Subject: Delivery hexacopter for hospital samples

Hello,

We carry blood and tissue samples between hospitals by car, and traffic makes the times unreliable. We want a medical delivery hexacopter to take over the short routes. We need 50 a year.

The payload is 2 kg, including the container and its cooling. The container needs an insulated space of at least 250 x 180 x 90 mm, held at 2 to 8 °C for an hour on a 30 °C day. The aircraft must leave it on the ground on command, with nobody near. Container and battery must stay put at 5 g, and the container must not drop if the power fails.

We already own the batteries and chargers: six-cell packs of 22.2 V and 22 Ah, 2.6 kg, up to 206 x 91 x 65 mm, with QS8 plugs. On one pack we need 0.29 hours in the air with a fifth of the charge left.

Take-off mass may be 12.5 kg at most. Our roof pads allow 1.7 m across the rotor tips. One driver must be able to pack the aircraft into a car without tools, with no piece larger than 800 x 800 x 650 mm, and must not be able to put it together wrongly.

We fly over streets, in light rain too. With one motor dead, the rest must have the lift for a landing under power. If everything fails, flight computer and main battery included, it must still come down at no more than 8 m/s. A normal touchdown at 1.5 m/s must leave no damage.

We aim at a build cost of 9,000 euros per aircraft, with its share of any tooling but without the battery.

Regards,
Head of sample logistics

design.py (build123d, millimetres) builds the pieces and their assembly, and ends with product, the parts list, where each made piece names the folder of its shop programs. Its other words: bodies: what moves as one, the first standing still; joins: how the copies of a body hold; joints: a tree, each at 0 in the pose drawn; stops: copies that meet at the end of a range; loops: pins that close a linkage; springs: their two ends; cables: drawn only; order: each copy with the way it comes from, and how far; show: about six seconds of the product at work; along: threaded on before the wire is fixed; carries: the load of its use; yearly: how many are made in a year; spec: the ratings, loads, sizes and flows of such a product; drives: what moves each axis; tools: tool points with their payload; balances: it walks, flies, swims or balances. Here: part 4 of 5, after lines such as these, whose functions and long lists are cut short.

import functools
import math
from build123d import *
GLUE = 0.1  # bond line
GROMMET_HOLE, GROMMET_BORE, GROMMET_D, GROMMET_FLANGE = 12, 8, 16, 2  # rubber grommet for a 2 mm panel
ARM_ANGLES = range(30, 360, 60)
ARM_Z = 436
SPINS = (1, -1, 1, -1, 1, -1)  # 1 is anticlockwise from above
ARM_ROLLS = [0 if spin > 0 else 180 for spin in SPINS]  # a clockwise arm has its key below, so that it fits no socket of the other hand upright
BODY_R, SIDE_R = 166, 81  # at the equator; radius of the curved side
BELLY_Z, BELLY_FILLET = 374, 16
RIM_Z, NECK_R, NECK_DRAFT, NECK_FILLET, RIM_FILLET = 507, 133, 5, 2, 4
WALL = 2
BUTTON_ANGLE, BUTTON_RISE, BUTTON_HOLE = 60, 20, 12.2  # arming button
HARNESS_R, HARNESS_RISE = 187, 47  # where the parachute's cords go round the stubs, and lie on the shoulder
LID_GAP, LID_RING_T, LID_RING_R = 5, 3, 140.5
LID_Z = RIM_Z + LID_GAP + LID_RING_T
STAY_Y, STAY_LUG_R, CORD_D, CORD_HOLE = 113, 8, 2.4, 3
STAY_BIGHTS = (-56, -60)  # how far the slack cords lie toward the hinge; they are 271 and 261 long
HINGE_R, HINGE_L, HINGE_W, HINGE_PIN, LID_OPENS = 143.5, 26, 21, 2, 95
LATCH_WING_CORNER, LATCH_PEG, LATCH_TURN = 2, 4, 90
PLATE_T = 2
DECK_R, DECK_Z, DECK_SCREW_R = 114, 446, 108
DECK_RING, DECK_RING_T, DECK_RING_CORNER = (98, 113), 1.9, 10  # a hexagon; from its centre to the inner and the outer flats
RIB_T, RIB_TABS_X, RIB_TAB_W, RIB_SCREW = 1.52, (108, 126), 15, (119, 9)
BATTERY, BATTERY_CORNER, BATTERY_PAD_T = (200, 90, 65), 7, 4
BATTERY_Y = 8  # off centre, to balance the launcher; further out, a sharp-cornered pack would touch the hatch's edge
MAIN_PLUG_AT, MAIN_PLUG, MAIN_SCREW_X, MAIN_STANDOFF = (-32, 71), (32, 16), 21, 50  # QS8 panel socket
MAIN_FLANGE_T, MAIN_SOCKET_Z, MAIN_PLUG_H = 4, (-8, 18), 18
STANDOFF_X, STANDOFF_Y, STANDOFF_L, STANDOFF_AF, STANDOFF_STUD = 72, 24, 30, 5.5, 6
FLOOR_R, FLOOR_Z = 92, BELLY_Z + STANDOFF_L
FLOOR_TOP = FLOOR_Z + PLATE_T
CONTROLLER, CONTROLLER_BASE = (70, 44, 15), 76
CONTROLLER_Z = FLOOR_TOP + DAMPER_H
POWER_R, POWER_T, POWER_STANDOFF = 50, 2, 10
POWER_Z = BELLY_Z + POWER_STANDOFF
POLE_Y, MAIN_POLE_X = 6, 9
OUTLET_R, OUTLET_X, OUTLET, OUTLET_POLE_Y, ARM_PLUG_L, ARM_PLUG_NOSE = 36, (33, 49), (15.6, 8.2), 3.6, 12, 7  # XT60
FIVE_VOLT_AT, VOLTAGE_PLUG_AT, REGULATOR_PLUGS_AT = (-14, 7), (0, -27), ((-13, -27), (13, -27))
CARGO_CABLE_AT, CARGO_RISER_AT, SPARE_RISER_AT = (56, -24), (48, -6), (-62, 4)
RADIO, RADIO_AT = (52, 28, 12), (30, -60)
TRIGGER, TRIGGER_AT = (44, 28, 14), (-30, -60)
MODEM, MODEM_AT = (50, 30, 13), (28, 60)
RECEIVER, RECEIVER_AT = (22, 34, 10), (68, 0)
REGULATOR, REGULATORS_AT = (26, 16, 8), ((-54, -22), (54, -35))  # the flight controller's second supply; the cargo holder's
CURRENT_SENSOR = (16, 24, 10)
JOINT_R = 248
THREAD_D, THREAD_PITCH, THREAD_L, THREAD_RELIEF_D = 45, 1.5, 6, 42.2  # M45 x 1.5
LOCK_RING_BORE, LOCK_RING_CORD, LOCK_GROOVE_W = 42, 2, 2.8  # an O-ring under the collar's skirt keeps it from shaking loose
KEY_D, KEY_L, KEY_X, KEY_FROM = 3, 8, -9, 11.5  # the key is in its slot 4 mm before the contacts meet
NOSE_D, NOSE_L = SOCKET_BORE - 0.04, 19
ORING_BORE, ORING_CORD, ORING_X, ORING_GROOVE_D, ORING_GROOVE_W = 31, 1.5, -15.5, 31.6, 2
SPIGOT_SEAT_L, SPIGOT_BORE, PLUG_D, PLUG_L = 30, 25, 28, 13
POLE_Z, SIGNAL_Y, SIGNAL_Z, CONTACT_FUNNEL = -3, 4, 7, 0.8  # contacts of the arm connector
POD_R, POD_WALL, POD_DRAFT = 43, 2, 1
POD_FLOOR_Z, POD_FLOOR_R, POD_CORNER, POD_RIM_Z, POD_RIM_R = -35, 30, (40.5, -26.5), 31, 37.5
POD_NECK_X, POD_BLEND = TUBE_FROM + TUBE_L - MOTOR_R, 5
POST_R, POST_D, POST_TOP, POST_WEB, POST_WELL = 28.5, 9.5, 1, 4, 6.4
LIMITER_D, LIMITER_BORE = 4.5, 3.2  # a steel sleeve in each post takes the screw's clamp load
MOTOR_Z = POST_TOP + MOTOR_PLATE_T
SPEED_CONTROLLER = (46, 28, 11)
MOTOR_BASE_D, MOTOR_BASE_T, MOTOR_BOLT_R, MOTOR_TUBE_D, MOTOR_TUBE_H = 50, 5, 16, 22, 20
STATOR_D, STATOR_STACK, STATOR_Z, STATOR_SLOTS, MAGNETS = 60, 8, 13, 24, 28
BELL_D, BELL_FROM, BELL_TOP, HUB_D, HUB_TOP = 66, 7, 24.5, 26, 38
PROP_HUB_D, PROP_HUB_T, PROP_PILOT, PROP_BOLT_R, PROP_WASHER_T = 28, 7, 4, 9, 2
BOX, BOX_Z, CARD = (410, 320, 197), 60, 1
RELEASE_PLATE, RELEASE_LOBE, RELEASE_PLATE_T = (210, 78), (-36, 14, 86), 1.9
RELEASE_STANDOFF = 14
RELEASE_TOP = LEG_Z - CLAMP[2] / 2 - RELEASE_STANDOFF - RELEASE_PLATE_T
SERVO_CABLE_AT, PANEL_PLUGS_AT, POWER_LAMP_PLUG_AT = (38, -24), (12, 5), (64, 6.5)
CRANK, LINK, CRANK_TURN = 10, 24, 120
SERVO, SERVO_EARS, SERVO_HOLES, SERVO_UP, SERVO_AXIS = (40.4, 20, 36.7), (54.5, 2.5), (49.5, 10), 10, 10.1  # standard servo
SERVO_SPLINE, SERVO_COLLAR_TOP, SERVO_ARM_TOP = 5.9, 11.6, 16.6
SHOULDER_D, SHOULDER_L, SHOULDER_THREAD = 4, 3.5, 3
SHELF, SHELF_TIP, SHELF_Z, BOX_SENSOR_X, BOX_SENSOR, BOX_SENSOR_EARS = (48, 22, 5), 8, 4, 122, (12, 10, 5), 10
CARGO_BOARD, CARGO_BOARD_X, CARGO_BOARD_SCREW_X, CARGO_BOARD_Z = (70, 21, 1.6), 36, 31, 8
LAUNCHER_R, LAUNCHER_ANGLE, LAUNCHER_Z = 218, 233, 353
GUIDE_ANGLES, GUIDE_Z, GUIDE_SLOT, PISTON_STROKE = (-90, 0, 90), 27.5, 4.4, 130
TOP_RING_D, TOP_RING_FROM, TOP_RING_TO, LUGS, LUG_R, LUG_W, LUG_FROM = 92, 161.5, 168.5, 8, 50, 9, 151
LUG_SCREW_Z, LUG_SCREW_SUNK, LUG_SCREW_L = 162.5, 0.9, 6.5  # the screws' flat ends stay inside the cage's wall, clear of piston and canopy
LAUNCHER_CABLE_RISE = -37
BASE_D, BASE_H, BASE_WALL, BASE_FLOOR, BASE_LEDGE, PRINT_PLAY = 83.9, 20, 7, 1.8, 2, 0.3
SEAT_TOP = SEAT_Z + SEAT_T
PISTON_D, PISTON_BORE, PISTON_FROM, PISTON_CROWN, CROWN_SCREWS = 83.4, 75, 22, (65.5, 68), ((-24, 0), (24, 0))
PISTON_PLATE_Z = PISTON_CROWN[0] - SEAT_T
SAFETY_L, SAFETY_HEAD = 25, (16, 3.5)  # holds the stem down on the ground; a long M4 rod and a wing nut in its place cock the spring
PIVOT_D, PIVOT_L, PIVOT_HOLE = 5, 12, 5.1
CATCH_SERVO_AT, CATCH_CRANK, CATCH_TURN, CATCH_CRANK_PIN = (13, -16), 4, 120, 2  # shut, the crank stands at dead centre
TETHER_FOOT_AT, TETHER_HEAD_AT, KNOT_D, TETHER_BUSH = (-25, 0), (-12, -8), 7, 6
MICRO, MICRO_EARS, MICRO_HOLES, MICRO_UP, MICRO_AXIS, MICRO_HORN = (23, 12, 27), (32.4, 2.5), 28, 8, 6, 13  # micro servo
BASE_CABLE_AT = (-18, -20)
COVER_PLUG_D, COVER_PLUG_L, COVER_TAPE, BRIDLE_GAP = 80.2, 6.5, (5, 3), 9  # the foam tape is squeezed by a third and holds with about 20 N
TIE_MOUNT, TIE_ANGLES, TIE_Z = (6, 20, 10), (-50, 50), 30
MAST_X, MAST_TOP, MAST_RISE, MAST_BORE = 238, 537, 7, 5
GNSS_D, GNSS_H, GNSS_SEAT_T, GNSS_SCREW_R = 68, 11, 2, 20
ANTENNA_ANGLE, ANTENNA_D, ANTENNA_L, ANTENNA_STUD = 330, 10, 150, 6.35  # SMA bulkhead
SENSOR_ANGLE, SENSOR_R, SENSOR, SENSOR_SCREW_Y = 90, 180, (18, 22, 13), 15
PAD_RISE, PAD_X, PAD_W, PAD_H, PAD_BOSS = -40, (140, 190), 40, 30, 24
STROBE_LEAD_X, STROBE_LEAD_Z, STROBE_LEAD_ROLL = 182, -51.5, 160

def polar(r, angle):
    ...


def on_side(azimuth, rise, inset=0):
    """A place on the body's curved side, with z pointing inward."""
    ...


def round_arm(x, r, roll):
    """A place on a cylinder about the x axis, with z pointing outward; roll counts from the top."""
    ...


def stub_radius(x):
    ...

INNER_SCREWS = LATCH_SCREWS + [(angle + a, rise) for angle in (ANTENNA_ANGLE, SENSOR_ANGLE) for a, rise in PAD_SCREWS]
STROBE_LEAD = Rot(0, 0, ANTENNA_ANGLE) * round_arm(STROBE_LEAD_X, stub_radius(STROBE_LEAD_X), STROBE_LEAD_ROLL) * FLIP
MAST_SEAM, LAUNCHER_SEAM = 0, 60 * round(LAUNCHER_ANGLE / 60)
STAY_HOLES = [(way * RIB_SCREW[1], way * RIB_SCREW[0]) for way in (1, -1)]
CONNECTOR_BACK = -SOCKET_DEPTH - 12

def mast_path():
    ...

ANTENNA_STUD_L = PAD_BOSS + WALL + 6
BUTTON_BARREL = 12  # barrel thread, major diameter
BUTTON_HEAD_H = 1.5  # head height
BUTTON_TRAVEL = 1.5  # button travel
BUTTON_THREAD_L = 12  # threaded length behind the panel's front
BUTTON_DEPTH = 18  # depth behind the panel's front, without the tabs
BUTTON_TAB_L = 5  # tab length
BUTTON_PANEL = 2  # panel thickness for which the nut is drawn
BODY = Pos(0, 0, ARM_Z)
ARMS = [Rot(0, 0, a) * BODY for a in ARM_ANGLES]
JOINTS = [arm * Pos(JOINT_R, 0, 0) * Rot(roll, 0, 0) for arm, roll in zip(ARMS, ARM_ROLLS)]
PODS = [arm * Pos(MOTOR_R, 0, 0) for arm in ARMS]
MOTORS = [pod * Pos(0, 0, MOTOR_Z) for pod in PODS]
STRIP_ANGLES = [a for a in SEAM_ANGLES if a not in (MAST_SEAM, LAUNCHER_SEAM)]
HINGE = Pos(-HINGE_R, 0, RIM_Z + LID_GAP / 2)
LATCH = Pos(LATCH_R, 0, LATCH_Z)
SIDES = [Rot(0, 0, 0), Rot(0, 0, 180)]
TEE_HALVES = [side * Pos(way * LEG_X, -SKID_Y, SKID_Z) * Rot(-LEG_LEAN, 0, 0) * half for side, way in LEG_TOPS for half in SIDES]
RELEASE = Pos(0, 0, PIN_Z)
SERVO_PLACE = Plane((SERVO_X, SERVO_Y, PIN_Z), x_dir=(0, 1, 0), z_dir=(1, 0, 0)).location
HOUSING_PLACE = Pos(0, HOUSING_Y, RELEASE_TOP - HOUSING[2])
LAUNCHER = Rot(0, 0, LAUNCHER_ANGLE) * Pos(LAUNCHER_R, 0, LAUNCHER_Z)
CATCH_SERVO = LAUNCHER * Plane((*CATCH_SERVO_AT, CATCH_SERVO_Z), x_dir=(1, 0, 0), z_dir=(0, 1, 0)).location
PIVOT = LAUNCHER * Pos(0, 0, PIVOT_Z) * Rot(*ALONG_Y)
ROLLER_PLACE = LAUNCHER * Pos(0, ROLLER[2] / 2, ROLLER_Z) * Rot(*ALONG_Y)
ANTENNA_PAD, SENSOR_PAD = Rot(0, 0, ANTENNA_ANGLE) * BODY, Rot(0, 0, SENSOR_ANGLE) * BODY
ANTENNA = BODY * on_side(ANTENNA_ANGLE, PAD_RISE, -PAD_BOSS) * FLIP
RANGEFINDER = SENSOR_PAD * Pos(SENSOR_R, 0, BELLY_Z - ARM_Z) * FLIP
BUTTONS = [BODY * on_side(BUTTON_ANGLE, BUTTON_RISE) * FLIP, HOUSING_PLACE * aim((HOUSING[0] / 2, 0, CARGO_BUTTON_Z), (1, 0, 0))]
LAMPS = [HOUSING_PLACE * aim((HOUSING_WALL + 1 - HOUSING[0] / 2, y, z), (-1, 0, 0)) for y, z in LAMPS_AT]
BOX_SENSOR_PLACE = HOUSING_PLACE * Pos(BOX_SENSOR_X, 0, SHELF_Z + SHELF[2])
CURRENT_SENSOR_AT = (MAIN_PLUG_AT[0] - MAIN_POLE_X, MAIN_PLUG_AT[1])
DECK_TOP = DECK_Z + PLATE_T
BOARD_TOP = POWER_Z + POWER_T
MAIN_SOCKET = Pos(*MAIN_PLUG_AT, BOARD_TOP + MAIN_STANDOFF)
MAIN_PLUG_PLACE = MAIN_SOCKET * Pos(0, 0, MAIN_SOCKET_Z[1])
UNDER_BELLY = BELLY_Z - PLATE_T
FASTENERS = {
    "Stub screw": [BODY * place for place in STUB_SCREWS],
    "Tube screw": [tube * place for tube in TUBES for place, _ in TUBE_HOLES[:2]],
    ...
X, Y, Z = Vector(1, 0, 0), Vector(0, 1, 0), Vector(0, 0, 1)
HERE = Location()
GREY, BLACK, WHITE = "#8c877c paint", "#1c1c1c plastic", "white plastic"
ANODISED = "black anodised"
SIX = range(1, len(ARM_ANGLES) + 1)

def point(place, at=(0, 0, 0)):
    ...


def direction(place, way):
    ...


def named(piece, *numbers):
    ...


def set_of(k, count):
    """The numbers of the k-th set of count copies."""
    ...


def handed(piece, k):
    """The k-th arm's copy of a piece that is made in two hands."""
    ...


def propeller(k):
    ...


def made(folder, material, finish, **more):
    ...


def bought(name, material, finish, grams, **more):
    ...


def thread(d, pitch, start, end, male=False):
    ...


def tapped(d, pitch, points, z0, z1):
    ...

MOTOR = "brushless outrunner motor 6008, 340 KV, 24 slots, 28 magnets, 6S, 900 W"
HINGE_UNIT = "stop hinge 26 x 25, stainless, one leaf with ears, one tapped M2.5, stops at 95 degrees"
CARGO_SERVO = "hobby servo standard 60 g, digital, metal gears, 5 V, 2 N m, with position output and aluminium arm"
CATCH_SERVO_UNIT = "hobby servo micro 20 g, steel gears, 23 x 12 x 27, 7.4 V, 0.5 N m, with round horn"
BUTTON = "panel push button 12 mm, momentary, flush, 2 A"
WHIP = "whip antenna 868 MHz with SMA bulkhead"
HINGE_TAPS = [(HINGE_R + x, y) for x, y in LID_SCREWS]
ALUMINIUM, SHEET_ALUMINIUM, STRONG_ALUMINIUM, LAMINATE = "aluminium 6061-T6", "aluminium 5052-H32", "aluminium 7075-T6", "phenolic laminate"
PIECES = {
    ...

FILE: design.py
    "Anticlockwise arm socket": made("anticlockwise_arm_socket", ALUMINIUM, ANODISED, threads=[thread(THREAD_D, THREAD_PITCH, (0, 0, 0), (-THREAD_L, 0, 0), True)]),
    "Clockwise arm socket": made("clockwise_arm_socket", ALUMINIUM, ANODISED, threads=[thread(THREAD_D, THREAD_PITCH, (0, 0, 0), (-THREAD_L, 0, 0), True)]),
    "Anticlockwise arm spigot": made("anticlockwise_arm_spigot", ALUMINIUM, ANODISED),
    "Clockwise arm spigot": made("clockwise_arm_spigot", ALUMINIUM, ANODISED),
    "Collar": made("collar", ALUMINIUM, ANODISED, threads=[thread(THREAD_D, THREAD_PITCH, (-THREAD_L, 0, 0), (0, 0, 0))]),
    "Arm tube": made("arm_tube", ALUMINIUM, GREY),
    "Lower pod": made("lower_pod", "PC-ABS", GREY),
    "Upper pod": made("upper_pod", "PC-ABS", GREY),
    "Pod cap": made("pod_cap", "PA12", GREY),
    "Motor plate": made("motor_plate", ALUMINIUM, ANODISED),
    "Leg bridge": made("leg_bridge", STRONG_ALUMINIUM, ANODISED),
    "Leg": made("leg", STRONG_ALUMINIUM, ANODISED),
    "Tee half": made("tee_half", "PA12", BLACK),
    "Skid": made("skid", ALUMINIUM, ANODISED),
    "Box steady": made("box_steady", "acetal (POM)", BLACK),
    "Release plate": made("release_plate", ALUMINIUM, ANODISED),
    "Release body": made("release_body", ALUMINIUM, ANODISED),
    "Release pin": made("release_pin", "stainless steel 303", "stainless steel"),
    "Release link": made("release_link", ALUMINIUM, ANODISED),
    "Release housing": made("release_housing", "PA12", BLACK),

    "Cargo board": made("cargo_board", "FR4", "green"),
    "Power board": made("power_board", "FR4", "green"),
    "Box": made("box", "card", "#f2eee6 card"),  # board with a water-resistant coat
    "Box floor": made("box_floor", "card", "#f2eee6 card"),  # the same board
    "Liner panel": made("liner_panel", "foam", "grey foam"),
    "Liner side": made("liner_side", "foam", "grey foam"),
    "Liner end": made("liner_end", "foam", "grey foam"),
    "Launcher frame": made("launcher_frame", "PA12", BLACK),
    "Cage": made("cage", SHEET_ALUMINIUM, ANODISED),
    "Launcher base": made("launcher_base", "PA12", BLACK),
    "Launcher spring": made("launcher_spring", "spring steel", "blackened steel"),
    "Piston": made("piston", "acetal (POM)", WHITE),
    "Spring seat": made("spring_seat", ALUMINIUM, ANODISED),
    "Piston plate": made("piston_plate", ALUMINIUM, ANODISED),
    "Piston stem": made("piston_stem", ALUMINIUM, ANODISED),
    "Catch hook": made("catch_hook", "stainless steel 420", "stainless steel"),
    "Launcher cover": made("launcher_cover", "PA12", WHITE),
    "Mast": made("mast", "PA12", BLACK),
    "Antenna mount": made("antenna_mount", "PA12", BLACK),
    "Sensor mount": made("sensor_mount", "PA12", BLACK),
    "Motor base": bought(MOTOR, "aluminium 7075", ANODISED, 26, threads=tapped(4, 0.7, [polar(MOTOR_BOLT_R, a) for a in range(0, 360, 90)], 0, MOTOR_BASE_T)),
    "Motor stator": bought(MOTOR, "copper on silicon steel", "copper", 92),
    "Motor bearing": bought(MOTOR, "bearing steel", "steel", 3.8),
    "Motor bell": bought(MOTOR, "aluminium, steel and magnets", ANODISED, 70, threads=tapped(3, 0.5, [polar(PROP_BOLT_R, a) for a in range(45, 360, 90)], HUB_TOP, HUB_TOP - 7)),
    "Motor clip": bought(MOTOR, "spring steel", "blackened steel", 0.2),
    "Anticlockwise propeller": bought("carbon propeller 18 x 6.1, anticlockwise", "carbon fibre epoxy", "#3a3836 plastic", 31),
    "Clockwise propeller": bought("carbon propeller 18 x 6.1, clockwise", "carbon fibre epoxy", "#3a3836 plastic", 31),
    "Propeller washer": bought("propeller clamp washer 26, four holes on 18", "aluminium", "aluminium", 2.7),
    "Speed controller": bought("brushless speed controller 6S 60 A, potted", "aluminium and epoxy", "#8a1c1c paint", 30),
    "Connector socket": bought("keyed arm connector socket, 2 x 60 A and 3 signal poles, contacts float 0.3 mm", "PBT and gold-plated brass", BLACK, 14),
    "Connector plug": bought("keyed arm connector plug with three keyways, 2 x 60 A and 3 signal poles", "PBT and gold-plated brass", BLACK, 11),
    "Foam sleeve": bought("foam skid sleeve 26 x 56 for 12 mm tube", "foam", "black foam", 4),
    "Lid gasket": bought("self-adhesive hollow D seal 4 x 6, soft silicone sponge, 0.04 N per mm of length", "silicone", "black rubber", 4),
    "Hinge body leaf": bought(HINGE_UNIT, "stainless steel", "blackened steel", 12),
    "Hinge lid leaf": bought(HINGE_UNIT, "stainless steel", "blackened steel", 11, threads=tapped(2.5, 0.45, HINGE_TAPS, LID_GAP / 2, 0)),
    "Cargo servo": bought(CARGO_SERVO, "PA6, glass-filled", BLACK, 58),
    "Cargo crank": bought(CARGO_SERVO, "aluminium", "#b02020 anodised", 3, threads=tapped(3, 0.5, [(-CRANK, 0)], SERVO_ARM_TOP, SERVO_ARM_TOP - 3.5)),
    "Catch servo": bought(CATCH_SERVO_UNIT, "aluminium", ANODISED, 19),
    "Catch crank": bought(CATCH_SERVO_UNIT, "steel", "steel", 1.5),
    "Safety screw": bought(f"knurled thumb screw M4 x {SAFETY_L}, low, head 16 x 3.5", "stainless steel", "#c02020 paint", 7.5, threads=[thread(4, 0.7, (0, 0, 0), (0, 0, -SAFETY_L), True)]),
    "Post sleeve": bought(f"knurled compression limiter M3, {LIMITER_D} x {POST_WEB}", "steel", "zinc steel", 0.25),
    "Canopy": bought("parachute canopy 4.5 m2, packed in a bag of waterproof fabric", "fabric", "#efe9dc fabric", 260),
    "Cover tape": bought("self-adhesive foam tape 5 x 3", "foam", "black foam", 0.5),
    "Tie mount": bought("adhesive cable tie mount 20 x 10", "PA6", WHITE, 1),
    "Cold pack": bought("phase-change cold pack 160 x 90 x 20", "HDPE and gel", "#4a86c8 plastic", 250),
    "Temperature logger": bought("temperature logger with its own cell", "ABS", WHITE, 22),  # sealed, with no leads
    "Satellite receiver": bought("satellite receiver and compass, 5 V 0.6 W", "ASA", BLACK, 48, threads=tapped(3, 0.5, [(0, -GNSS_SCREW_R), (0, GNSS_SCREW_R)], 0, 6)),
    "Antenna": bought(WHIP, "TPU and brass", BLACK, 18, threads=[thread(ANTENNA_STUD, 0.706, (0, 0, -PAD_BOSS), (0, 0, -ANTENNA_STUD_L), True)]),
    "Antenna nut": bought("SMA panel nut 1/4-36", "brass", "brass", 0.4, threads=tapped(ANTENNA_STUD, 0.706, [(0, 0)], 0, 2)),
    "Strobe": bought("anti-collision strobe light, 5 V 0.5 W", "PC", WHITE, 2),
    "Rangefinder": bought("laser rangefinder 40 m, 5 V 0.5 W", "ABS", BLACK, 8),
    "Flight controller": bought("flight controller with two inertial units and barometer, 5 V 2.5 W", "aluminium and ABS", "#d8681e plastic", 85),
    "Telemetry radio": bought("telemetry radio 868 MHz, 5 V 4 W", "aluminium", "aluminium", 24),
    "Parachute trigger": bought("parachute trigger and six-channel motor cut-off with its own inertial unit and protected 7.4 V cell, charged from 5 V 0.5 W", "ABS", "#c02020 plastic", 30),
    "Regulator": bought("step-down regulator 22.2 V to 5 V 5 A, current-limited, potted", "aluminium and epoxy", BLACK, 9),
    "Box sensor": bought("infrared proximity sensor, 5 V 0.1 W", "ABS", BLACK, 2),
    "Cellular modem": bought("cellular modem with built-in antenna, 5 V 3 W", "ABS", "#303a58 plastic", 28),
    "Control receiver": bought("control receiver 2.4 GHz, 5 V 0.5 W", "ABS", BLACK, 10),
    "Current sensor": bought("Hall current sensor 200 A, 5 V", "PBT", "#2858a8 plastic", 10),
    "Battery": bought("lithium polymer pack 6S 22.2 V 22 Ah 25C with protection, 200 A fuse, thermistor and data lead", "lithium polymer cells", "#27408a plastic", 2600),
    "Battery pad": bought("self-adhesive anti-slip battery pad 86 x 20 x 4", "rubber", "black rubber", 5),
    "Battery strap": bought("battery strap 20 mm with buckle", "fabric", "black fabric", 9),
    "Main socket": bought("QS8 panel socket, 8 mm contacts, 110 A, 180 A peak", "PA6 and brass", BLACK, 26),
    "Main plug": bought("QS8-S anti-spark plug, 8 mm contacts, 110 A, 180 A peak", "PA6 and brass", BLACK, 22),
    "Arm outlet": bought("XT60PW board socket, 30 A, 60 A peak", "PA6 and brass", "#e0b018 plastic", 4),
    "Arm plug": bought("XT60 plug, 30 A, 60 A peak", "PA6 and brass", "#e0b018 plastic", 3.5),
    "Push button": bought(BUTTON, "stainless steel 304", "stainless steel", 5, threads=[thread(BUTTON_BARREL, 0.75, (0, 0, 0), (0, 0, -BUTTON_THREAD_L), True)]),
    "Button cap": bought(BUTTON, "stainless steel 304", "stainless steel", 0.8),
    "Button nut": bought(BUTTON, "nickel brass", "nickel", 1.1, threads=tapped(BUTTON_BARREL, 0.75, [(0, 0)], -BUTTON_PANEL, -BUTTON_PANEL - 3)),
    "Release lamp": {"bought": "LED 3", "finish": "red plastic"},
    "Power lamp": {"bought": "LED 3", "finish": "white plastic"},
    "Grommet": bought("rubber grommet for a 12 mm hole, 12 x 8, 2 mm panel", "rubber", "black rubber", 0.95, flexible=True),
    "Damper": bought("push-in hollow damper ball 12 x 10 for 7 mm holes, 0.6 N/mm", "silicone", "#3060b0 rubber", 0.7, flexible=True),
    "Board standoff": bought("hexagon standoff M3 x 10, female-female", "aluminium", ANODISED, 0.5, threads=tapped(3, 0.5, [(0, 0)], 0, POWER_STANDOFF)),
    **{name: bought(
        f"male-female hexagon standoff M3 x {length} + {STANDOFF_STUD}", "aluminium", ANODISED, grams,
        threads=[thread(3, 0.5, (0, 0, 0), (0, 0, -STANDOFF_STUD), True), *tapped(3, 0.5, [(0, 0)], length, length - 8)],
    ) for name, length, grams in (("Floor standoff", STANDOFF_L, 2), ("Release standoff", RELEASE_STANDOFF, 1), ("Socket standoff", MAIN_STANDOFF, 3.4))},
    "Shoulder screw": bought("shoulder screw 4 x 3.5, M3 x 3", "stainless steel", "blackened steel", 1.2, threads=[thread(3, 0.5, (0, 0, 0), (0, 0, -SHOULDER_THREAD), True)]),
    "Arm seal": {"bought": f"ORING {ORING_BORE}x{ORING_CORD}", "material": "rubber NBR"},
    "Collar lock ring": {"bought": f"ORING {LOCK_RING_BORE}x{LOCK_RING_CORD}", "material": "rubber NBR"},
    "Key pin": {"bought": f"ISO2338 {KEY_D}x{KEY_L}"},
    "Hook pivot": {"bought": f"ISO2338 {PIVOT_D}x{PIVOT_L}", "finish": "stainless steel"},
    "Roller inner ring": {"bought": "BEARING 624"},
    "Roller outer ring": {"bought": "BEARING 624"},
    "Roller washer": {"bought": "ISO7089 M4"},
    "Lid washer": {"bought": "ISO7089 M2.5"},
    "Wave washer": {"bought": "DIN137 M4"},
    "Ring nut": {"bought": "CLINCH M4"},
    "Frame nut": {"bought": "CLINCH M3"},
    "Fitting insert": {"bought": "INSERT M3x6"},
    "Piston insert": {"bought": "INSERT M3x4"},
    # Machine screws carry a dry locking patch; liquid locker would craze the plastics.
    **{name: {"bought": size, "finish": "blackened steel"} for name, size in {
        "Stub screw": "ISO7380 M2.5x6", "Tube screw": "ISO7380 M2.5x4", "Hinge screw": "ISO7380 M2.5x8", "Lid screw": "ISO7380 M2.5x6",
        "Deck screw": "ISO7380 M3x6", "Board screw": "ISO7380 M3x6", "Rib screw": "ISO7380 M3x6", "Receiver screw": "ISO7380 M3x6",
        "Fitting screw": "ISO7380 M3x8", "Standoff screw": "ISO7380 M3x8", "Release screw": "ISO7380 M3x8",
        "Belly screw": "ISO7380 M3x10", "Stop screw": "ISO7380 M3x10", "Stem screw": "ISO7380 M3x10", "Steady screw": "ISO7380 M3x14", "Backing screw": "ISO7380 M3x14",
        "Motor screw": "ISO7380 M4x8", "Motor plate screw": "ISO4762 M3x8", "Servo screw": "ISO4762 M3x8", "Roller screw": "ISO4762 M4x12", "Leg screw": "ISO4762 M4x25",
        "Piston screw": "ISO10642 M3x6", "Pod screw": "TAPPING 2.2x6.5", "Small screw": "TAPPING 2.2x6.5", "Catch servo screw": "TAPPING 2.2x9.5",
        "Cage screw": "TAPPING 2.9x6.5", "Spine screw": "TAPPING 2.9x9.5", "Seat screw": "TAPPING 2.9x9.5",
    }.items()},
    "Propeller screw": {"bought": "ISO7380 M3x14", "finish": "stainless steel"},
    "Tee screw": {"bought": "TAPPING 2.2x9.5", "finish": "stainless steel"},
    "Lug screw": bought(
        f"pan-head tapping screw ISO 7049 ST2.2 x {LUG_SCREW_L} form F, flat end", "stainless steel", "stainless steel", 0.3, threads=[thread(2.2, -0.8, (0, 0, 0), (0, 0, -LUG_SCREW_L), True)],
    ),
    "Sensor screw": {"bought": "TAPPING 2.2x6.5", "finish": "stainless steel"},
}

LINER_WALLS = [*named("Liner side", 1, 2), *named("Liner end", 1, 2)]
BODIES = {
    "airframe": [],
    **{f"rotor {k}": [f"Motor bell-{k}", f"Motor clip-{k}", propeller(k), f"Propeller washer-{k}", *named("Propeller screw", *set_of(k, 4))] for k in SIX},
    **{f"collar {k}": [f"Collar-{k}"] for k in SIX},
    "lid": ["Lid-1", "Lid ring-1", "Hinge lid leaf-1", *named("Lid washer", 1, 2), *named("Lid screw", 1, 2)],
    "latch": ["Latch-1"],
    "arming button": ["Button cap-1"],
    "release button": ["Button cap-2"],
    "cargo crank": ["Cargo crank-1", "Shoulder screw-2"],
    "cargo link": ["Release link-1"],
    "cargo pin": ["Release pin-1", "Shoulder screw-1"],
    "box": ["Box-1", "Box floor-1", *named("Liner panel", 1, 2), *LINER_WALLS, *named("Cold pack", 1, 2), "Temperature logger-1"],
    "catch crank": ["Catch crank-1"],
    "catch hook": ["Catch hook-1"],
    "safety screw": ["Safety screw-1"],
    "roller": ["Roller outer ring-1"],
    "piston": [
        "Piston-1", *named("Piston insert", 1, 2, 3), *named("Shoulder screw", 4, 5, 6), "Piston plate-1", *named("Piston screw", 1, 2), "Piston stem-1", *named("Stem screw", 1, 2),
        "Roller washer-1", "Roller inner ring-1", "Roller screw-1",
        "Canopy-1", "Launcher cover-1", "Cover tape-1",  # these fly on when the piston stops
    ],
}

INSERT_HOMES = ["Latch post"] * 2 + ["Antenna mount"] * 2 + ["Sensor mount"] * 2 + ["Mast backing"] * 2 + ["Launcher backing"] * 4 + ["Latch post"] + ["Release housing"] * 2
SEAM_PIECES = [*zip(named("Seam strip", 1, 2, 3, 4), STRIP_ANGLES), ("Mast backing-1", MAST_SEAM), ("Launcher backing-1", LAUNCHER_SEAM)]
FLOOR_UNITS = ["Telemetry radio-1", "Parachute trigger-1", "Cellular modem-1", "Control receiver-1", *named("Regulator", 1, 2)]
JOINS = [
    ["Upper shell-1", "Lower shell-1", "glue"], ["Lid gasket-1", "Upper shell-1", "glue"], ["Lid-1", "Lid ring-1", "glue"],
    *[[strip, shell, "glue"] for strip, _ in SEAM_PIECES for shell in ("Lower shell-1", "Upper shell-1")], ["Hinge plate-1", "Upper shell-1", "glue"],
    *[[nut, "Deck ring-1", "press"] for nut in named("Frame nut", *set_of(3, 6))],
    *[[nut, "Ring frame-1", "press"] for nut in named("Ring nut", *set_of(1, 8))],
    *[[f"Fitting insert-{n}", f"{home}-1", "press"] for n, home in enumerate(INSERT_HOMES, 1)],  # knurled, and melted in
    *[join for k in SIX for join in (
        *[[nut, f"Arm rib-{k}", "press"] for nut in named("Frame nut", *set_of(k, 2))],
        *[[f"Arm rib-{k}", other, "glue"] for other in ("Ring frame-1", "Deck ring-1", handed("arm socket", k))],
        [handed("arm socket", k), "Upper shell-1", "glue"], [handed("arm socket", k), "Lower shell-1", "glue"],
        [f"Connector socket-{k}", handed("arm socket", k), "glue"], [f"Connector plug-{k}", handed("arm spigot", k), "glue"],
        *[[pin, handed(home, k), "press"] for pin, home in zip(named("Key pin", *set_of(k, 3)), ("arm spigot", "arm spigot", "arm socket"))],
        *[[sleeve, f"Lower pod-{k}", "press"] for sleeve in named("Post sleeve", *set_of(k, 4))],
        [f"Arm outlet-{k}", "Power board-1", "solder"], [f"Arm plug-{k}", f"Arm outlet-{k}", "press"],  # plugged in by hand, and held by its sprung contacts
        [f"Arm tube-{k}", handed("arm spigot", k), "glue"], [f"Upper pod-{k}", f"Lower pod-{k}", "glue"], [f"Lower pod-{k}", f"Arm tube-{k}", "glue"],
        [f"Upper pod-{k}", f"Arm tube-{k}", "glue"], [f"Pod cap-{k}", f"Upper pod-{k}", "snap"],
        [f"Speed controller-{k}", f"Lower pod-{k}", "glue"],  # double-sided foam tape; it lifts out through the pod's mouth
    )],
    *[join for k in range(1, 5) for join in (
        [f"Leg bridge-{1 if k in (1, 4) else 2}", f"Leg-{k}", "clamp"], [f"Foam sleeve-{k}", f"Skid-{(k + 1) // 2}", "press"],
        *[[half, *held] for half in named("Tee half", *set_of(k, 2)) for held in ((f"Leg-{k}", "clamp"), (f"Skid-{(k + 1) // 2}", "glue"))],
    )],
    *[[unit, "Floor plate-1", "glue"] for unit in FLOOR_UNITS], ["Current sensor-1", "Power board-1", "glue"],  # double-sided foam tape
    *[[pad, "Deck-1", "glue"] for pad in named("Battery pad", 1, 2)],
    *[[strap, "Battery-1", "tie"] for strap in named("Battery strap", 1, 2)],  # each runs through two slots and under the deck, and is buckled
    ["Main plug-1", "Main socket-1", "press"],  # plugged in by hand, and held by its sprung contacts
    ["Release lamp-1", "Release housing-1", "glue"], ["Power lamp-1", "Release housing-1", "glue"], ["Strobe-1", "Antenna mount-1", "glue"],
    *[[mount, "Cage-1", "glue"] for mount in named("Tie mount", 1, 2)],
    *[[insert, "Piston-1", "press"] for insert in named("Piston insert", 1, 2, 3)],  # knurled, and melted in
    ["Canopy-1", "Piston-1", "rests"], ["Cover tape-1", "Launcher cover-1", "glue"],
    ["Launcher cover-1", "Canopy-1", "glue"],  # the cover is bonded to the top of the bag, and draws it off the canopy
    ["Box floor-1", "Box-1", "glue"], ["Liner panel-1", "Box floor-1", "glue"],
    *[join for wall in LINER_WALLS for join in ([wall, "Liner panel-1", "glue"], ["Liner panel-2", wall, "rests"])],
    *[[item, "Liner panel-1", "rests"] for item in (*named("Cold pack", 1, 2), "Temperature logger-1")],
]


def joint(name, kind, place, axis, at=(0, 0, 0), on="airframe", **more):
    return {"name": name, "type": kind, "on": on, "moves": name, "at": point(place, at), "axis": direction(place, axis), **more}


PIN_TRAVEL = CRANK + LINK - polar(CRANK, CRANK_TURN)[0] - math.sqrt(LINK**2 - polar(CRANK, CRANK_TURN)[1] ** 2)
CATCH_PIN_OPEN = Vector(CATCH_SERVO_AT[0], -CATCH_CRANK) + Vector(polar(CATCH_CRANK, 90 - CATCH_TURN))
HOOK_SWING = math.degrees(math.atan2(-CATCH_PIN_OPEN.Y, CATCH_PIN_OPEN.X))
SAFETY_OUT = 360 * 10
AXES = [
    *[joint(f"rotor {k}", "hinge", MOTORS[k - 1], Z * SPINS[k - 1]) for k in SIX],
    *[joint(f"collar {k}", "screw", JOINTS[k - 1], X, pitch=THREAD_PITCH, range=[0, 360 * (THREAD_L / THREAD_PITCH + 0.5)], comes_out=True, holds_by=[f"Collar-{k}", handed("arm spigot", k)]) for k in SIX],
    joint("latch", "hinge", LATCH, Z, range=[0, LATCH_TURN], holds_by=["Wave washer-1", "Latch-1"]),
    joint("lid", "hinge", HINGE, -Y, range=[0, LID_OPENS], after={"latch": LATCH_TURN}, holds_by="hand"),
    *[joint(name, "slide", place, -Z, (0, 0, BUTTON_HEAD_H), range=[0, BUTTON_TRAVEL], holds_by="hand") for name, place in zip(("arming button", "release button"), BUTTONS)],
    joint("cargo crank", "hinge", SERVO_PLACE, Z, range=[0, CRANK_TURN]),
    joint("cargo link", "hinge", SERVO_PLACE, Z, (-CRANK, 0, SERVO_ARM_TOP), on="cargo crank"),
    joint("cargo pin", "slide", RELEASE, Y, range=[0, PIN_TRAVEL]),
    joint("box", "slide", RELEASE, -Z, range=[0, BOX_Z], after={"cargo crank": CRANK_TURN}, comes_out=True, holds_by="load"),  # it hangs on the pin, and drops when that is drawn
    joint("catch crank", "hinge", CATCH_SERVO, Z, range=[0, CATCH_TURN]),
    joint("catch hook", "hinge", PIVOT, -Z, range=[0, HOOK_SWING]),
    joint("safety screw", "screw", FASTENERS["Safety screw"][0], Z, on="piston", pitch=0.7, range=[0, SAFETY_OUT], comes_out=True, holds_by=["Safety screw-1", "Launcher base-1"]),  # taken out before flight
    joint("piston", "slide", LAUNCHER, Z, (0, 0, GUIDE_Z), range=[0, PISTON_STROKE], after={"safety screw": SAFETY_OUT, "catch crank": CATCH_TURN}, holds_by=["Catch hook-1", "Roller outer ring-1"]),
    joint("roller", "hinge", ROLLER_PLACE, Z, on="piston"),
]


def via(place, at, way, body="airframe"):
    return [body, point(place, at), direction(place, way)]


def cable(d, colour, *through):
    return {"d": d, "finish": f"{colour} rubber", "through": list(through)}


def cores(colours, *through, d=1.2):
    """A lead of several cores, which run side by side."""
    ways = [Vector(way) for _, _, way in through]
    sides = [Plane((0, 0, 0), z_dir=ways[0]).x_dir]
    for before, after in zip(ways, ways[1:]):
        bend = before.cross(after)
        sides.append(sides[-1].rotate(Axis((0, 0, 0), bend), before.get_angle(after)) if bend.length > 0.001 else sides[-1])
    return [
        cable(d, colour, *[[body, point(HERE, Vector(at) + side * d * (n - (len(colours) - 1) / 2)), way] for (body, at, way), side in zip(through, sides)])
        for n, colour in enumerate(colours)
    ]


PAIR, TRIO = ("red", "black"), ("red", "black", "white")  # plus, minus and signal
CONTROLLER_PORT_Z = CONTROLLER_Z + PLATE_T + 8
ESC_TOP = POD_FLOOR_Z + POD_WALL + SPEED_CONTROLLER[2]
CARGO_BOARD_TOP = CARGO_BOARD_Z + CARGO_BOARD[2]
LOOM_R, LOOM_Z, LOOM_STEP = 99, 424, 2.2  # the signal leads run round the bay, one above the other
TRIGGER_TOP, REGULATOR_TOP, UNDER_FLOOR = FLOOR_TOP + TRIGGER[2], FLOOR_TOP + REGULATOR[2], FLOOR_Z - 5
TRIGGER_ANGLE = math.degrees(math.atan2(TRIGGER_AT[1], TRIGGER_AT[0])) % 360


def port(x, y):
    """A socket in the flight controller's side; the cable runs into it."""
    return via(HERE, (x, y, CONTROLLER_PORT_Z), (-x, 0, 0) if abs(x) == CONTROLLER[0] / 2 else (0, -y, 0))


def arc_stops(start, end, step=30):
    """Angles from one to another, no more than a step apart."""
    count = math.ceil(abs(end - start) / step)
    return [start + (end - start) * n / count for n in range(count)] + [end]


def on_trigger(x, y, way):
    return via(HERE, (TRIGGER_AT[0] + x, TRIGGER_AT[1] + y, TRIGGER_TOP), Z * way)


def arm_cables(k):
    arm, joint_face, pod = ARMS[k], JOINTS[k], PODS[k]
    rolled, plug_z = -1 if ARM_ROLLS[k] else 1, BOARD_TOP + OUTLET[1] / 2 - ARM_Z
    leads = []
    for way, colour in ((-1, "red"), (1, "black")):
        y = way * POLE_Y
        crossing = [via(arm, (FLOOR_R - 12, 0, plug_z + 2.5 + 2 * way), (1, -0.3 * way, 0.1))] * (rolled < 0)
        leads.append(cable(
            3.6, colour, via(arm, (OUTLET_X[1] + ARM_PLUG_L, way * OUTLET_POLE_Y, plug_z), X), *crossing, via(arm, (FLOOR_R + 10, rolled * y, plug_z + 6), X),
            via(arm, (BODY_R + 20, rolled * y, rolled * POLE_Z), X), via(joint_face, (CONNECTOR_BACK, y, POLE_Z), X),
        ))
        leads.append(cable(3.6, colour, via(joint_face, (PLUG_L - NOSE_L, y, POLE_Z), X), via(pod, (-32, rolled * y, POLE_Z), X), via(pod, (-14, rolled * y, ESC_TOP), -Z)))
    turn = (ARM_ANGLES[k] - TRIGGER_ANGLE + 120) % 360 - 120  # the way round that avoids the main socket
    way, level = math.copysign(1, turn), abs(turn) // 60
    z, last = LOOM_Z + LOOM_STEP * (level + 1), TRIGGER_ANGLE + turn - 15 * way
    leads.append(cable(
        2, "white", on_trigger(way * (14 - 3 * level), -8, 1), *[via(Rot(0, 0, a), (LOOM_R, 0, z), Y * way) for a in arc_stops(last - 60 * way * level, last)],
        via(arm, (RIB_TABS_X[0], rolled * SIGNAL_Y, z - ARM_Z), X), via(joint_face, (BODY_R + 20 - JOINT_R, SIGNAL_Y, SIGNAL_Z), X), via(joint_face, (CONNECTOR_BACK, SIGNAL_Y, SIGNAL_Z), X),
    ))
    leads.append(cable(2, "white", via(joint_face, (PLUG_L - NOSE_L, SIGNAL_Y, SIGNAL_Z), X), via(pod, (POD_NECK_X - 40, 0, SIGNAL_Z), X), via(pod, (-36, 0, -4), X), via(pod, (-20, 0, ESC_TOP), -Z)))
    for y in (-4, 0, 4):  # the three phases
        leads.append(cable(3.6, "black", via(pod, (19, y, ESC_TOP), Z), via(pod, (27, y, 0), Z), via(pod, (27, y, MOTOR_Z + STATOR_Z - STATOR_STACK / 2 - 2.5), Z)))
    return leads


def harness_leg(azimuth, y, rise):
    """From the canopy's bag along the body's shoulder and once round a stub; tape that tears away holds it there."""
    way, arm, off = math.copysign(1, azimuth - LAUNCHER_ANGLE), Rot(0, 0, azimuth) * BODY, CORD_D / 2 + 2 * GLUE
    shoulder = [via(HERE, (BODY * on_side(a, rise, -off)).position, (*polar(way, a + 90), 0)) for a in arc_stops(LAUNCHER_ANGLE + 13 * way, azimuth - 10 * way, 20)]
    down, out = polar(1, rise - 12)
    loop = [
        via(arm * round_arm(x, stub_radius(x) + off, -way * roll), (0, 0, 0), Y * way)
        for roll in range(45, 406, 45) for x in [HARNESS_R + (CORD_D + GLUE) * roll / 360]
    ]
    return cable(
        CORD_D, "red", via(LAUNCHER, (-30, y, TOP_RING_TO - COVER_PLUG_L), (-1, 0, 1), "piston"), via(LAUNCHER, (-44, y, TOP_RING_TO + 0.5), -X, "piston"),
        via(LAUNCHER, (-62, 2 * y, TOP_RING_TO - 10), (-1, 0.3 * way, -1)), *shoulder, via(arm, on_side(-2 * way, rise - 12, -off - 0.5).position, (out, 0.15 * way, -down)),
        via(arm, (HARNESS_R - 12, 2 * way, stub_radius(HARNESS_R - 12) + 2.5 * off), (1, 0.4 * way, -0.35)), *loop,
    )


def regulator_feed(plug, bend, riser, regulator):
    """From a fused outlet of the power board through the floor plate and down into a regulator."""
    x, y = riser
    return cores(
        PAIR, via(HERE, (*plug, BOARD_TOP), Z), via(HERE, (*bend, UNDER_FLOOR), Vector(riser) - Vector(plug)), via(HERE, (x, y, FLOOR_TOP + 2), Z),
        via(HERE, (x, (y + regulator[1] + 4) / 2, REGULATOR_TOP + 7), -Y), via(HERE, (x, regulator[1] + 4, REGULATOR_TOP), -Z),
    )


def through_shell(azimuth, rise, *depths):
    return [via(BODY * on_side(azimuth, rise), (0, 0, depth), Z) for depth in depths]


def unit_lead(at, size, x, y):
    return cores(TRIO, via(HERE, (*at, FLOOR_TOP + size[2]), Z), port(x, y))


END, SIDE = CONTROLLER[0] / 2, CONTROLLER[1] / 2
MAST_WAY = mast_path()
# Rails: 22.2 V from the battery and its 200 A fuse, 61 A in hover and 180 A peak, by 8 AWG through the QS8 anti-spark plug and the current sensor to the power
# board; from there 22.2 V, 30 A peak, by an XT60 plug and 12 AWG through each arm connector to a 60 A speed controller, and three phases to its motor.
# 5 V, 5 A from the power board's fused converter to the flight controller, and the same from a fused regulator to its second supply input. It passes 2.5 A on with the
# signals to the satellite receiver, rangefinder, current and box sensors, radio, modem, control receiver, strobe, and the parachute trigger's charger.
# 5 V, 2.6 A from another fused regulator to the cargo board alone; that board drives the cargo servo and two lamps, and reads the release button and the servo's position.
# The flight controller reads the pack's voltage from a divider on the power board, and its cells and thermistor by the battery's data lead.
# Its six throttle signals go to the arms through the parachute trigger, which runs on its own 7.4 V cell and needs nothing from the controller. The trigger breaks them, and
# the speed controllers stop, at the arming button, at the control receiver's kill channel, or when it senses a fall; then it drives the catch servo, if it is armed.
# A digital unit's supply and signal wires are drawn as three cores, and the small plugs at their ends are left out
CABLES = [
    *[lead for k in range(len(ARM_ANGLES)) for lead in arm_cables(k)],
    *[lead for way, colour in ((-1, "red"), (1, "black")) for x in [way * MAIN_POLE_X] for lead in (
        cable(
            5.5, colour, via(MAIN_PLUG_PLACE, (66 - way * 6, BATTERY_Y + BATTERY[1] / 2 - MAIN_PLUG_AT[1], 44 - way * 4), Y), via(MAIN_PLUG_PLACE, (34, 10 - way * 4, 44 - way * 4), -X),
            via(MAIN_PLUG_PLACE, (x, 0, MAIN_PLUG_H), -Z),
        ),
        cable(5.5, colour, via(MAIN_SOCKET, (x, 0, MAIN_SOCKET_Z[0]), -Z), via(MAIN_SOCKET, (x, 0, -MAIN_STANDOFF), -Z)),  # soldered on the bench; socket and board lift out as one
    )],
    cable(3, "black", via(HERE, (12, BATTERY_Y + BATTERY[1] / 2, DECK_TOP + 22), Y), via(HERE, (12, 74, DECK_TOP + 6), -Z), via(HERE, (12, 74, DECK_Z - 4), -Z), via(HERE, (13, 56, CONTROLLER_PORT_Z + 2), -Y), port(14, SIDE)),
    *cores(PAIR, via(HERE, (*FIVE_VOLT_AT, BOARD_TOP), Z), via(HERE, (0, 14, UNDER_FLOOR), X), via(HERE, (11, 0, UNDER_FLOOR), -Y), via(HERE, (-4, -6, CONTROLLER_Z), Z), d=2),
    *cores(("white", "black"), via(HERE, (*VOLTAGE_PLUG_AT, BOARD_TOP), Z), via(HERE, (2, -20, UNDER_FLOOR), (0, 1, 0.5)), via(HERE, (4, -13, CONTROLLER_Z), Z)),
    *regulator_feed(REGULATOR_PLUGS_AT[0], (-42, -13), SPARE_RISER_AT, REGULATORS_AT[0]), *cores(PAIR, via(HERE, (-48, REGULATORS_AT[0][1], REGULATOR_TOP), Z), port(-END, -10), d=2),
    *regulator_feed(REGULATOR_PLUGS_AT[1], (34, -19), (CARGO_RISER_AT[0], -14), REGULATORS_AT[1]), *cores(("white", "black"), via(HERE, (56, -38, REGULATOR_TOP), Z), via(HERE, (50, -20, CONTROLLER_PORT_Z + 3), (-1, 1, 0)), port(END, -14)),
    cable(3.5, "grey", on_trigger(14, 2, 1), via(HERE, (-16, -44, CONTROLLER_PORT_Z + 5), Y), port(-16, -SIDE)),  # the six throttle signals
    *cores(("white", "black"), via(HERE, (RECEIVER_AT[0], -10, FLOOR_TOP + RECEIVER[2]), Z), via(HERE, (58, -46, CONTROLLER_PORT_Z + 11), (-1, -1, 0)), via(HERE, (4, -52, CONTROLLER_PORT_Z + 11), -X), on_trigger(19, 8, -1)),
    *unit_lead(RADIO_AT, RADIO, 24, -SIDE), *unit_lead(TRIGGER_AT, TRIGGER, -24, -SIDE), *unit_lead(MODEM_AT, MODEM, 24, SIDE),
    *unit_lead((RECEIVER_AT[0], 10), RECEIVER, END, 12),
    *cores(TRIO, *[via(HERE, (CURRENT_SENSOR_AT[0], CURRENT_SENSOR_AT[1] - 9, z), Z) for z in (BOARD_TOP + CURRENT_SENSOR[2], FLOOR_TOP + 4)], via(HERE, (-30, 46, CONTROLLER_PORT_Z), (0.4, -1, 0)), port(-24, SIDE)),
    *cores(TRIO, *[via(BODY, MAST_WAY @ s, -(MAST_WAY % s)) for s in (1, 0.85, 0.7, 0.55, 0.4, 0.25, 0.12, 0)], *through_shell(0, MAST_RISE, 6), via(HERE, (DECK_R + 6, 0, LOOM_Z), -X), port(END, 4)),
    cable(
        2, "black", *through_shell(ANTENNA_ANGLE, PAD_RISE, ANTENNA_STUD_L - PAD_BOSS), via(ANTENNA_PAD, (128, -10, -38), (-1, -0.6, 0.4)),
        via(HERE, (RADIO_AT[0] + RADIO[0] / 2, RADIO_AT[1], FLOOR_TOP + 6), -X),
    ),
    *cores(
        ("black",) * 3, via(RANGEFINDER, (-SENSOR[0] / 2, 0, 7), (-1, 0, -0.3)), *through_shell(SENSOR_ANGLE, PAD_RISE, -16, 5), via(SENSOR_PAD, (128, -11, -37), (-1, -0.5, 0.5)),
        via(HERE, (6, FLOOR_R - 6, CONTROLLER_PORT_Z - 3), -Y), port(4, SIDE),
    ),
    *cores(
        PAIR, via(BUTTONS[0], (0, 0, -BUTTON_DEPTH - BUTTON_TAB_L), -Z), via(Rot(0, 0, BUTTON_ANGLE), (DECK_R + 7, 0, ARM_Z + 2), (-1, -0.3, -0.5)),
        *[via(Rot(0, 0, a), (LOOM_R, 0, LOOM_Z + 5.5 * LOOM_STEP), -Y) for a in arc_stops(BUTTON_ANGLE - 15, TRIGGER_ANGLE + 20 - 360)], on_trigger(0, -8, -1),
    ),
    *cores(
        TRIO, via(HOUSING_PLACE, (CARGO_CABLE_AT[0], 0, CARGO_BOARD_TOP), Z), via(HERE, (*CARGO_CABLE_AT, BELLY_Z + GROMMET_FLANGE), Z), via(HERE, (55, -13, BOARD_TOP + 2), (-0.2, 0.8, 1)),
        via(HERE, (*CARGO_RISER_AT, FLOOR_TOP + 2), Z), via(HERE, (55, -19, REGULATOR_TOP + 9), (0.5, -1, 0)), via(HERE, (62, -31, REGULATOR_TOP), -Z), d=1.5,
    ),
    cable(
        2, "red", via(BOX_SENSOR_PLACE, (0, -BOX_SENSOR[1] / 2, 3), -Y), via(HERE, (108, -42, 305), -X), via(HERE, (94, -42, 319), Z), via(HERE, (92, -42, RELEASE_TOP), Z),
        via(HERE, (74, -38, RELEASE_TOP + 11), -X), *[via(HERE, (CARGO_CABLE_AT[0], CARGO_CABLE_AT[1] - 2.4, z), Z) for z in (UNDER_BELLY - 3, BELLY_Z + 1)],
        via(HERE, (59, -12, POWER_Z), (0, 1, 0.5)), via(HERE, (CARGO_RISER_AT[0], 1, FLOOR_Z), Z), via(HERE, (CARGO_RISER_AT[0], 0, CONTROLLER_Z), Z), port(END, -4),
    ),
    *cores(
        (*TRIO, "yellow"), via(HOUSING_PLACE, (SERVO_CABLE_AT[0], 0, CARGO_BOARD_TOP), Z), via(HERE, (*SERVO_CABLE_AT, RELEASE_TOP + 4), Z), via(HERE, (-10, 30, RELEASE_TOP + 16), (-0.6, 0.8, 0)),
        via(HERE, (RELEASE_LOBE[0] - 8, RELEASE_LOBE[2], RELEASE_TOP - 6), -Z), via(SERVO_PLACE, (SERVO_AXIS, 0, SERVO_UP - SERVO[2] + 4), -X),
    ),
    *cores(PAIR, via(LAMPS[0], (0, 0, -4), -Z), via(HOUSING_PLACE, (-20, 5, 28), X), via(HOUSING_PLACE, (*PANEL_PLUGS_AT, CARGO_BOARD_TOP), -Z)),
    *cores(PAIR, via(LAMPS[1], (0, 0, -4), -Z), via(HOUSING_PLACE, (-20, 7, 34), X), via(HOUSING_PLACE, (48, 7, 34), X), via(HOUSING_PLACE, (*POWER_LAMP_PLUG_AT, CARGO_BOARD_TOP), -Z)),
    *cores(PAIR, via(BUTTONS[1], (0, 0, -BUTTON_DEPTH - BUTTON_TAB_L), -Z), via(HOUSING_PLACE, (56, -7, 30), -X), via(HOUSING_PLACE, (26, -7, 30), -X), via(HOUSING_PLACE, (PANEL_PLUGS_AT[0], -PANEL_PLUGS_AT[1], CARGO_BOARD_TOP), -Z)),

    *cores(
        ("white",) * 3, via(CATCH_SERVO, (MICRO_AXIS - MICRO[0], -2, -10), -X), via(LAUNCHER, (*BASE_CABLE_AT, BASE_FLOOR), -Z), via(LAUNCHER, (-36, -10, -14), (-1, 0.5, 0)),
        via(LAUNCHER, (-52, 0, 4), Z), *through_shell(LAUNCHER_ANGLE, LAUNCHER_CABLE_RISE, -6, 6), via(Rot(0, 0, LAUNCHER_ANGLE - 6), (DECK_R, 0, FLOOR_TOP + 4), -X),
        via(HERE, (TRIGGER_AT[0] - TRIGGER[0] / 2, TRIGGER_AT[1], FLOOR_TOP + 7), X),
    ),
    *cores(
        PAIR, via(ANTENNA_PAD, (STROBE_LEAD_X, -PAD_W / 2, STROBE_LEAD_Z), Y), *[via(BODY * STROBE_LEAD, (0, 0, depth), Z) for depth in (-6, WALL)],
        via(ANTENNA_PAD, (BODY_R, -11, -12), -X), via(HERE, (75, -60, CONTROLLER_PORT_Z + 7), -X), via(HERE, (24, -58, CONTROLLER_PORT_Z + 7), -X), port(8, -SIDE),
    ),
    # The canopy's harness: three legs of 4 kN braid share about 900 N on opening, and are cut to meet above the centre of mass; most of their length lies in the bag
    harness_leg(ARM_ANGLES[1], 0, HARNESS_RISE), harness_leg(ARM_ANGLES[3], -CORD_D - GLUE, HARNESS_RISE - 2), harness_leg(ARM_ANGLES[5], CORD_D + GLUE, HARNESS_RISE),
    cable(  # a nylon tether, knotted at both ends, stretches to arrest the piston with about 500 N before the guide screws reach their slots' ends
        CORD_D, "white", via(LAUNCHER, (*TETHER_FOOT_AT, KNOT_D), Z), via(LAUNCHER, (*TETHER_FOOT_AT, SEAT_TOP + 2), Z), via(LAUNCHER, (-18, 19, 31), (1, 1, 0)), via(LAUNCHER, (2, 26, 32), X),
        via(LAUNCHER, (19, 17, 41), Z), via(LAUNCHER, (2, 26, 50), -X), via(LAUNCHER, (-20, 12, 48), (-0.2, -1, 0)), *[via(LAUNCHER, (*TETHER_HEAD_AT, z), Z, "piston") for z in (PISTON_PLATE_Z, PISTON_CROWN[1])],
    ),
    *[cable(  # two stay cords, tied to the deck ring so that they come taut as the lid meets its stop, take a push on the open lid off its hinge
        CORD_D, "black", via(HERE, (0, way * STAY_Y, LID_Z), -Z, "lid"), via(HERE, (0, way * STAY_Y, RIM_Z - 6), -Z), via(HERE, (-32, way * 112, DECK_TOP + 40), -X),
        via(HERE, (bight, way * 106, DECK_TOP + 24), -Z), via(HERE, (-32, way * 114, DECK_TOP + 8), X), via(HERE, (x + 21, way * 122, DECK_TOP + 8), X), via(HERE, (x + 37, way * 118, DECK_TOP + 22), Z),
        via(HERE, (x + 17, way * 119, DECK_TOP + 32), -X), *[via(HERE, (x, y, z), -Z) for z in (DECK_TOP + 12, DECK_Z - DECK_RING_T)],
    ) for way, (x, y), bight in zip((1, -1), STAY_HOLES, STAY_BIGHTS)],
]


def put(names, way, travel, place=HERE, **more):
    return {"put": [names] if isinstance(names, str) else list(names), "from": direction(place, way), "travel": travel, **more}


def drive(piece, *numbers, travel=20):
    """Steps for fasteners; those that come from the same side share a step."""
    sides = {}
    for n in numbers or range(1, len(FASTENERS[piece]) + 1):
        sides.setdefault(tuple(direction(FASTENERS[piece][n - 1], Z)), []).append(f"{piece}-{n}")
    return [put(names, way, travel) for way, names in sides.items()]


def group(name, first, *steps):
    return {"group": name, "steps": [{"put": [first] if isinstance(first, str) else first}, *steps]}


def inserts_of(piece):
    return [n for n, home in enumerate(INSERT_HOMES, 1) if home == piece]


def with_inserts(name, piece, *steps):
    return group(name, f"{piece}-1", *drive("Fitting insert", *inserts_of(piece)), *steps)


def fitting(name, piece, way, place, *steps):
    """A fitting gets its inserts aside, goes on its shell, and is screwed on from within while the shells are apart."""
    screws = [n for n in inserts_of(piece) if n <= len(INNER_SCREWS)]
    return [with_inserts(name, piece, *steps), put(f"@{name}", way, 60, place), *drive("Fitting screw", *screws, travel=12)]


def arm_steps(k):
    arm = ARMS[k - 1]
    motor = [f"Motor base-{k}", f"Motor stator-{k}", *named("Motor bearing", *set_of(k, 2)), f"Motor bell-{k}", f"Motor clip-{k}"]
    return [
        group(f"pod {k}", f"Lower pod-{k}", *drive("Post sleeve", *set_of(k, 4)), put(f"Speed controller-{k}", Z, 50), put(f"Upper pod-{k}", Z, 20)),
        group(f"motor {k}", motor, put(f"Motor plate-{k}", -Z, 20), *drive("Motor screw", *set_of(k, 4))),
        group(
            f"arm {k}", handed("arm spigot", k), *drive("Key pin", 3 * k - 2, 3 * k - 1), put(f"Arm seal-{k}", -X, 20, arm), put(f"Connector plug-{k}", -X, 30, arm), put(f"Collar-{k}", X, 60, arm),
            put(f"Arm tube-{k}", X, 50, arm), *drive("Tube screw", *set_of(k, 2)), put(f"@pod {k}", X, 50, arm), *drive("Pod screw", k),
            put(f"@motor {k}", Z, 50), *drive("Motor plate screw", *set_of(k, 4), travel=50), put(f"Pod cap-{k}", Z, 40), put(propeller(k), Z, 20),
            put(f"Propeller washer-{k}", Z, 20), *drive("Propeller screw", *set_of(k, 4)),
        ),
        put(f"Collar lock ring-{k}", X, 20, arm), put(f"@arm {k}", X, 60, arm),
    ]


def gear_steps(k):
    side, legs = SIDES[k - 1], set_of(k, 2)
    tees = [step for leg in legs for step in (
        *[put(f"Tee half-{half}", -Y, 20, TEE_HALVES[half - 1]) for half in set_of(leg, 2)], *drive("Tee screw", *set_of(leg, 6)),
    )]
    return [
        put(named("Leg", *legs), -Y, 60, side), *drive("Leg screw", *set_of(k, 4), travel=40),
        put(f"Box steady-{k}", -Z, 40), *drive("Steady screw", *legs),
        group(f"skid {k}", f"Skid-{k}", *[put(f"Foam sleeve-{leg}", X * way, 70, side) for leg, way in zip(legs, (-1, 1))]), put(f"@skid {k}", -Z, 40), *tees,
    ]


ORDER = [
    {"put": ["Belly plate-1"]}, *drive("Grommet", 1), put(named("Board standoff", 1, 2, 3), Z, 20), *drive("Board screw", 1, 2, 3),
    group(
        "bottom", "Lower shell-1", *fitting("antenna mount", "Antenna mount", Z, ANTENNA, put("Strobe-1", -Y, 20, ANTENNA_PAD)), put("Antenna-1", Z, 50, ANTENNA), put("Antenna nut-1", -Z, 12, ANTENNA),
        *fitting("sensor mount", "Sensor mount", -Z, BODY * on_side(SENSOR_ANGLE, PAD_RISE), put("Rangefinder-1", -Z, 20), *drive("Small screw", 3, 4)),
    ),
    put("@bottom", Z, 40), group("ring", "Ring frame-1", *drive("Ring nut")), put("@ring", Z, 90),
    *[step for k in SIX for step in (group(f"rib {k}", f"Arm rib-{k}", *drive("Frame nut", *set_of(k, 2), travel=10)), put(f"@rib {k}", Z, 90))],
    *drive("Belly screw"),
    *[step for k in SIX for step in (
        group(f"socket {k}", handed("arm socket", k), *drive("Key pin", 3 * k), put(f"Connector socket-{k}", X, 50, ARMS[k - 1])), put(f"@socket {k}", X, 50, ARMS[k - 1]),
    )],
    group("deck ring", "Deck ring-1", *drive("Frame nut", *set_of(3, 6))), put("@deck ring", Z, 40), *drive("Rib screw"),
    put(named("Seam strip", 1, 2, 3, 4), Z, 40),
    *[step for piece in ("Mast backing", "Launcher backing") for step in (with_inserts(piece.lower(), piece), put(f"@{piece.lower()}", Z, 60))],
    group(
        "top", "Upper shell-1", *fitting("latch post", "Latch post", Z, HERE), put("Hinge plate-1", -Z, 80),
        put(["Push button-1", "Button cap-1"], Z, 30, BUTTONS[0]), put("Button nut-1", -Z, 30, BUTTONS[0]),
    ),
    put("@top", Z, 100), *drive("Stub screw"),
    group("mast", "Mast-1", put("Satellite receiver-1", Z, 20), *drive("Receiver screw", travel=12)), put("@mast", X, 60), *drive("Backing screw", 1, 2),
    put("Launcher frame-1", X, 60, LAUNCHER), *drive("Backing screw", 3, 4, 5, 6),
    group("cup", "Piston-1", *drive("Piston insert")),
    group("stem", "Piston stem-1", *drive("Roller washer"), put(["Roller inner ring-1", "Roller outer ring-1"], Z, 20, ROLLER_PLACE), *drive("Roller screw")),
    group("hook", "Catch hook-1", put("Hook pivot-1", Z, 20, PIVOT)),
    group(  # the safety screw holds the stem, while a bench press brings the piston plate down on it against the spring
        "cage", "Launcher base-1", put("@hook", Z, 30), put(["Catch servo-1", "Catch crank-1"], -Y, 60, LAUNCHER), *drive("Catch servo screw", travel=40),
        put("Spring seat-1", Z, 50), *drive("Seat screw", travel=50), put("@stem", Z, 50, path=[[10 * v for v in direction(LAUNCHER, -X)], [0, 0, 50]]), *drive("Safety screw", travel=30),
        put("Launcher spring-1", Z, 60), put("Piston plate-1", Z, 20), *drive("Stem screw"), put("@cup", Z, 50), *drive("Piston screw"),
        put("Cage-1", Z, 70), *drive("Cage screw"), *drive("Shoulder screw", 4, 5, 6),
        *[put(f"Tie mount-{n}", (*polar(1, a), 0), 20, LAUNCHER) for n, a in enumerate(TIE_ANGLES, 1)],
    ),
    put("@cage", -Z, 180), *drive("Spine screw", travel=12), *drive("Lug screw", travel=10),
    put("Canopy-1", Z, 140), group("cover", "Launcher cover-1", put("Cover tape-1", -Z, 20)), put("@cover", Z, 20),
    group(
        "power", "Power board-1", put(named("Arm outlet", *SIX), Z, 20), put("Current sensor-1", Z, 20), put(named("Socket standoff", 1, 2), Z, 20),
        put(named("Board standoff", 4, 5), -Z, 20), put("Main socket-1", Z, 20), *drive("Standoff screw", 9, 10),
    ),
    put("@power", Z, 180, path=[[0, 0, 8], [8, -16, 0], [0, 0, 170]]), *drive("Board screw", 4, 5), *drive("Board screw", 6, 7, 8, travel=180),
    *[put(f"Arm plug-{k}", X, 10, ARMS[k - 1], path=[point(Rot(0, 0, ARM_ANGLES[k - 1]), (9, 0, 0)), [0, 0, 14], point(Rot(0, 0, ARM_ANGLES[k - 1]), (-30, 0, 0)), [0, 0, 160]]) for k in SIX],
    group(
        "housing", "Release housing-1", *drive("Fitting insert", 14, 15), put(["Release lamp-1", "Power lamp-1"], X, 20, path=[[20, 0, 0], [0, 0, 50]]),
        put(["Push button-2", "Button cap-2"], X, 30), put("Button nut-2", -X, 30, path=[[-30, 0, 0], [0, 0, 50]]), put("Box sensor-1", Z, 50), *drive("Sensor screw", travel=50),
        put("Cargo board-1", Z, 60, path=[[0, 0, 15], [-30, 0, 0], [0, 0, 45]]), *drive("Small screw", 1, 2, travel=60),
    ),
    *[group(f"bridge {k}", f"Leg bridge-{k}", put(named("Release standoff", *set_of(k, 2)), -Z, 20)) for k in (1, 2)],
    group(
        "release", "Release body-1", put(["Cargo servo-1", "Cargo crank-1"], X, 60), *drive("Servo screw", travel=30), put("Release pin-1", -Y, 50),
        put("Release plate-1", Z, 20), *drive("Grommet", 2, 3), put("@bridge 1", Z, 20), put("@bridge 2", Z, 20),
        *drive("Standoff screw", 1, 2, 3, 4), put("@housing", -Z, 60), *drive("Release screw", travel=45),
    ),
    put("@release", -Z, 60), put(named("Floor standoff", 1, 2, 3, 4), Z, 190),
    group("avionics", "Floor plate-1", put(named("Damper", 1, 2, 3, 4), Z, 20), put("Flight controller-1", Z, 20), put(FLOOR_UNITS, Z, 50)),
    put("@avionics", Z, 160), *drive("Standoff screw", 5, 6, 7, 8, travel=160),
    *gear_steps(1), *gear_steps(2),
    group("deck", "Deck-1", put(named("Battery pad", 1, 2), Z, 20)), put("@deck", Z, 120), *drive("Deck screw", travel=120),
    put(named("Battery stop", 1, 2), Z, 120), *drive("Stop screw", travel=120),
    put("Lid gasket-1", Z, 60), put(["Hinge body leaf-1", "Hinge lid leaf-1"], Z, 40), *drive("Hinge screw"),  # the four hinge screws are set in sealant
    put("Lid ring-1", Z, 60), *drive("Lid washer"), *drive("Lid screw"),
    put("Battery-1", Z, 120), {"put": named("Battery strap", 1, 2), "in_place": "threaded"}, put("Main plug-1", Z, 120),  # the open straps go in with the deck
    put("Lid-1", Z, 60),  # the dome is bonded to its ring on the bench, and the lid stands open for the battery
    put("Latch-1", Z, 50), put("Wave washer-1", Z, 50), *drive("Shoulder screw", 3, travel=50),
    *[step for k in SIX for step in arm_steps(k)],
    group(
        "packed liner", "Box floor-1", put("Liner panel-1", Z, 40), put(LINER_WALLS[:2], Z, 40), put(LINER_WALLS[2:], Z, 140),
        put([*named("Cold pack", 1, 2), "Temperature logger-1"], Z, 140), put("Liner panel-2", Z, 30),
    ),
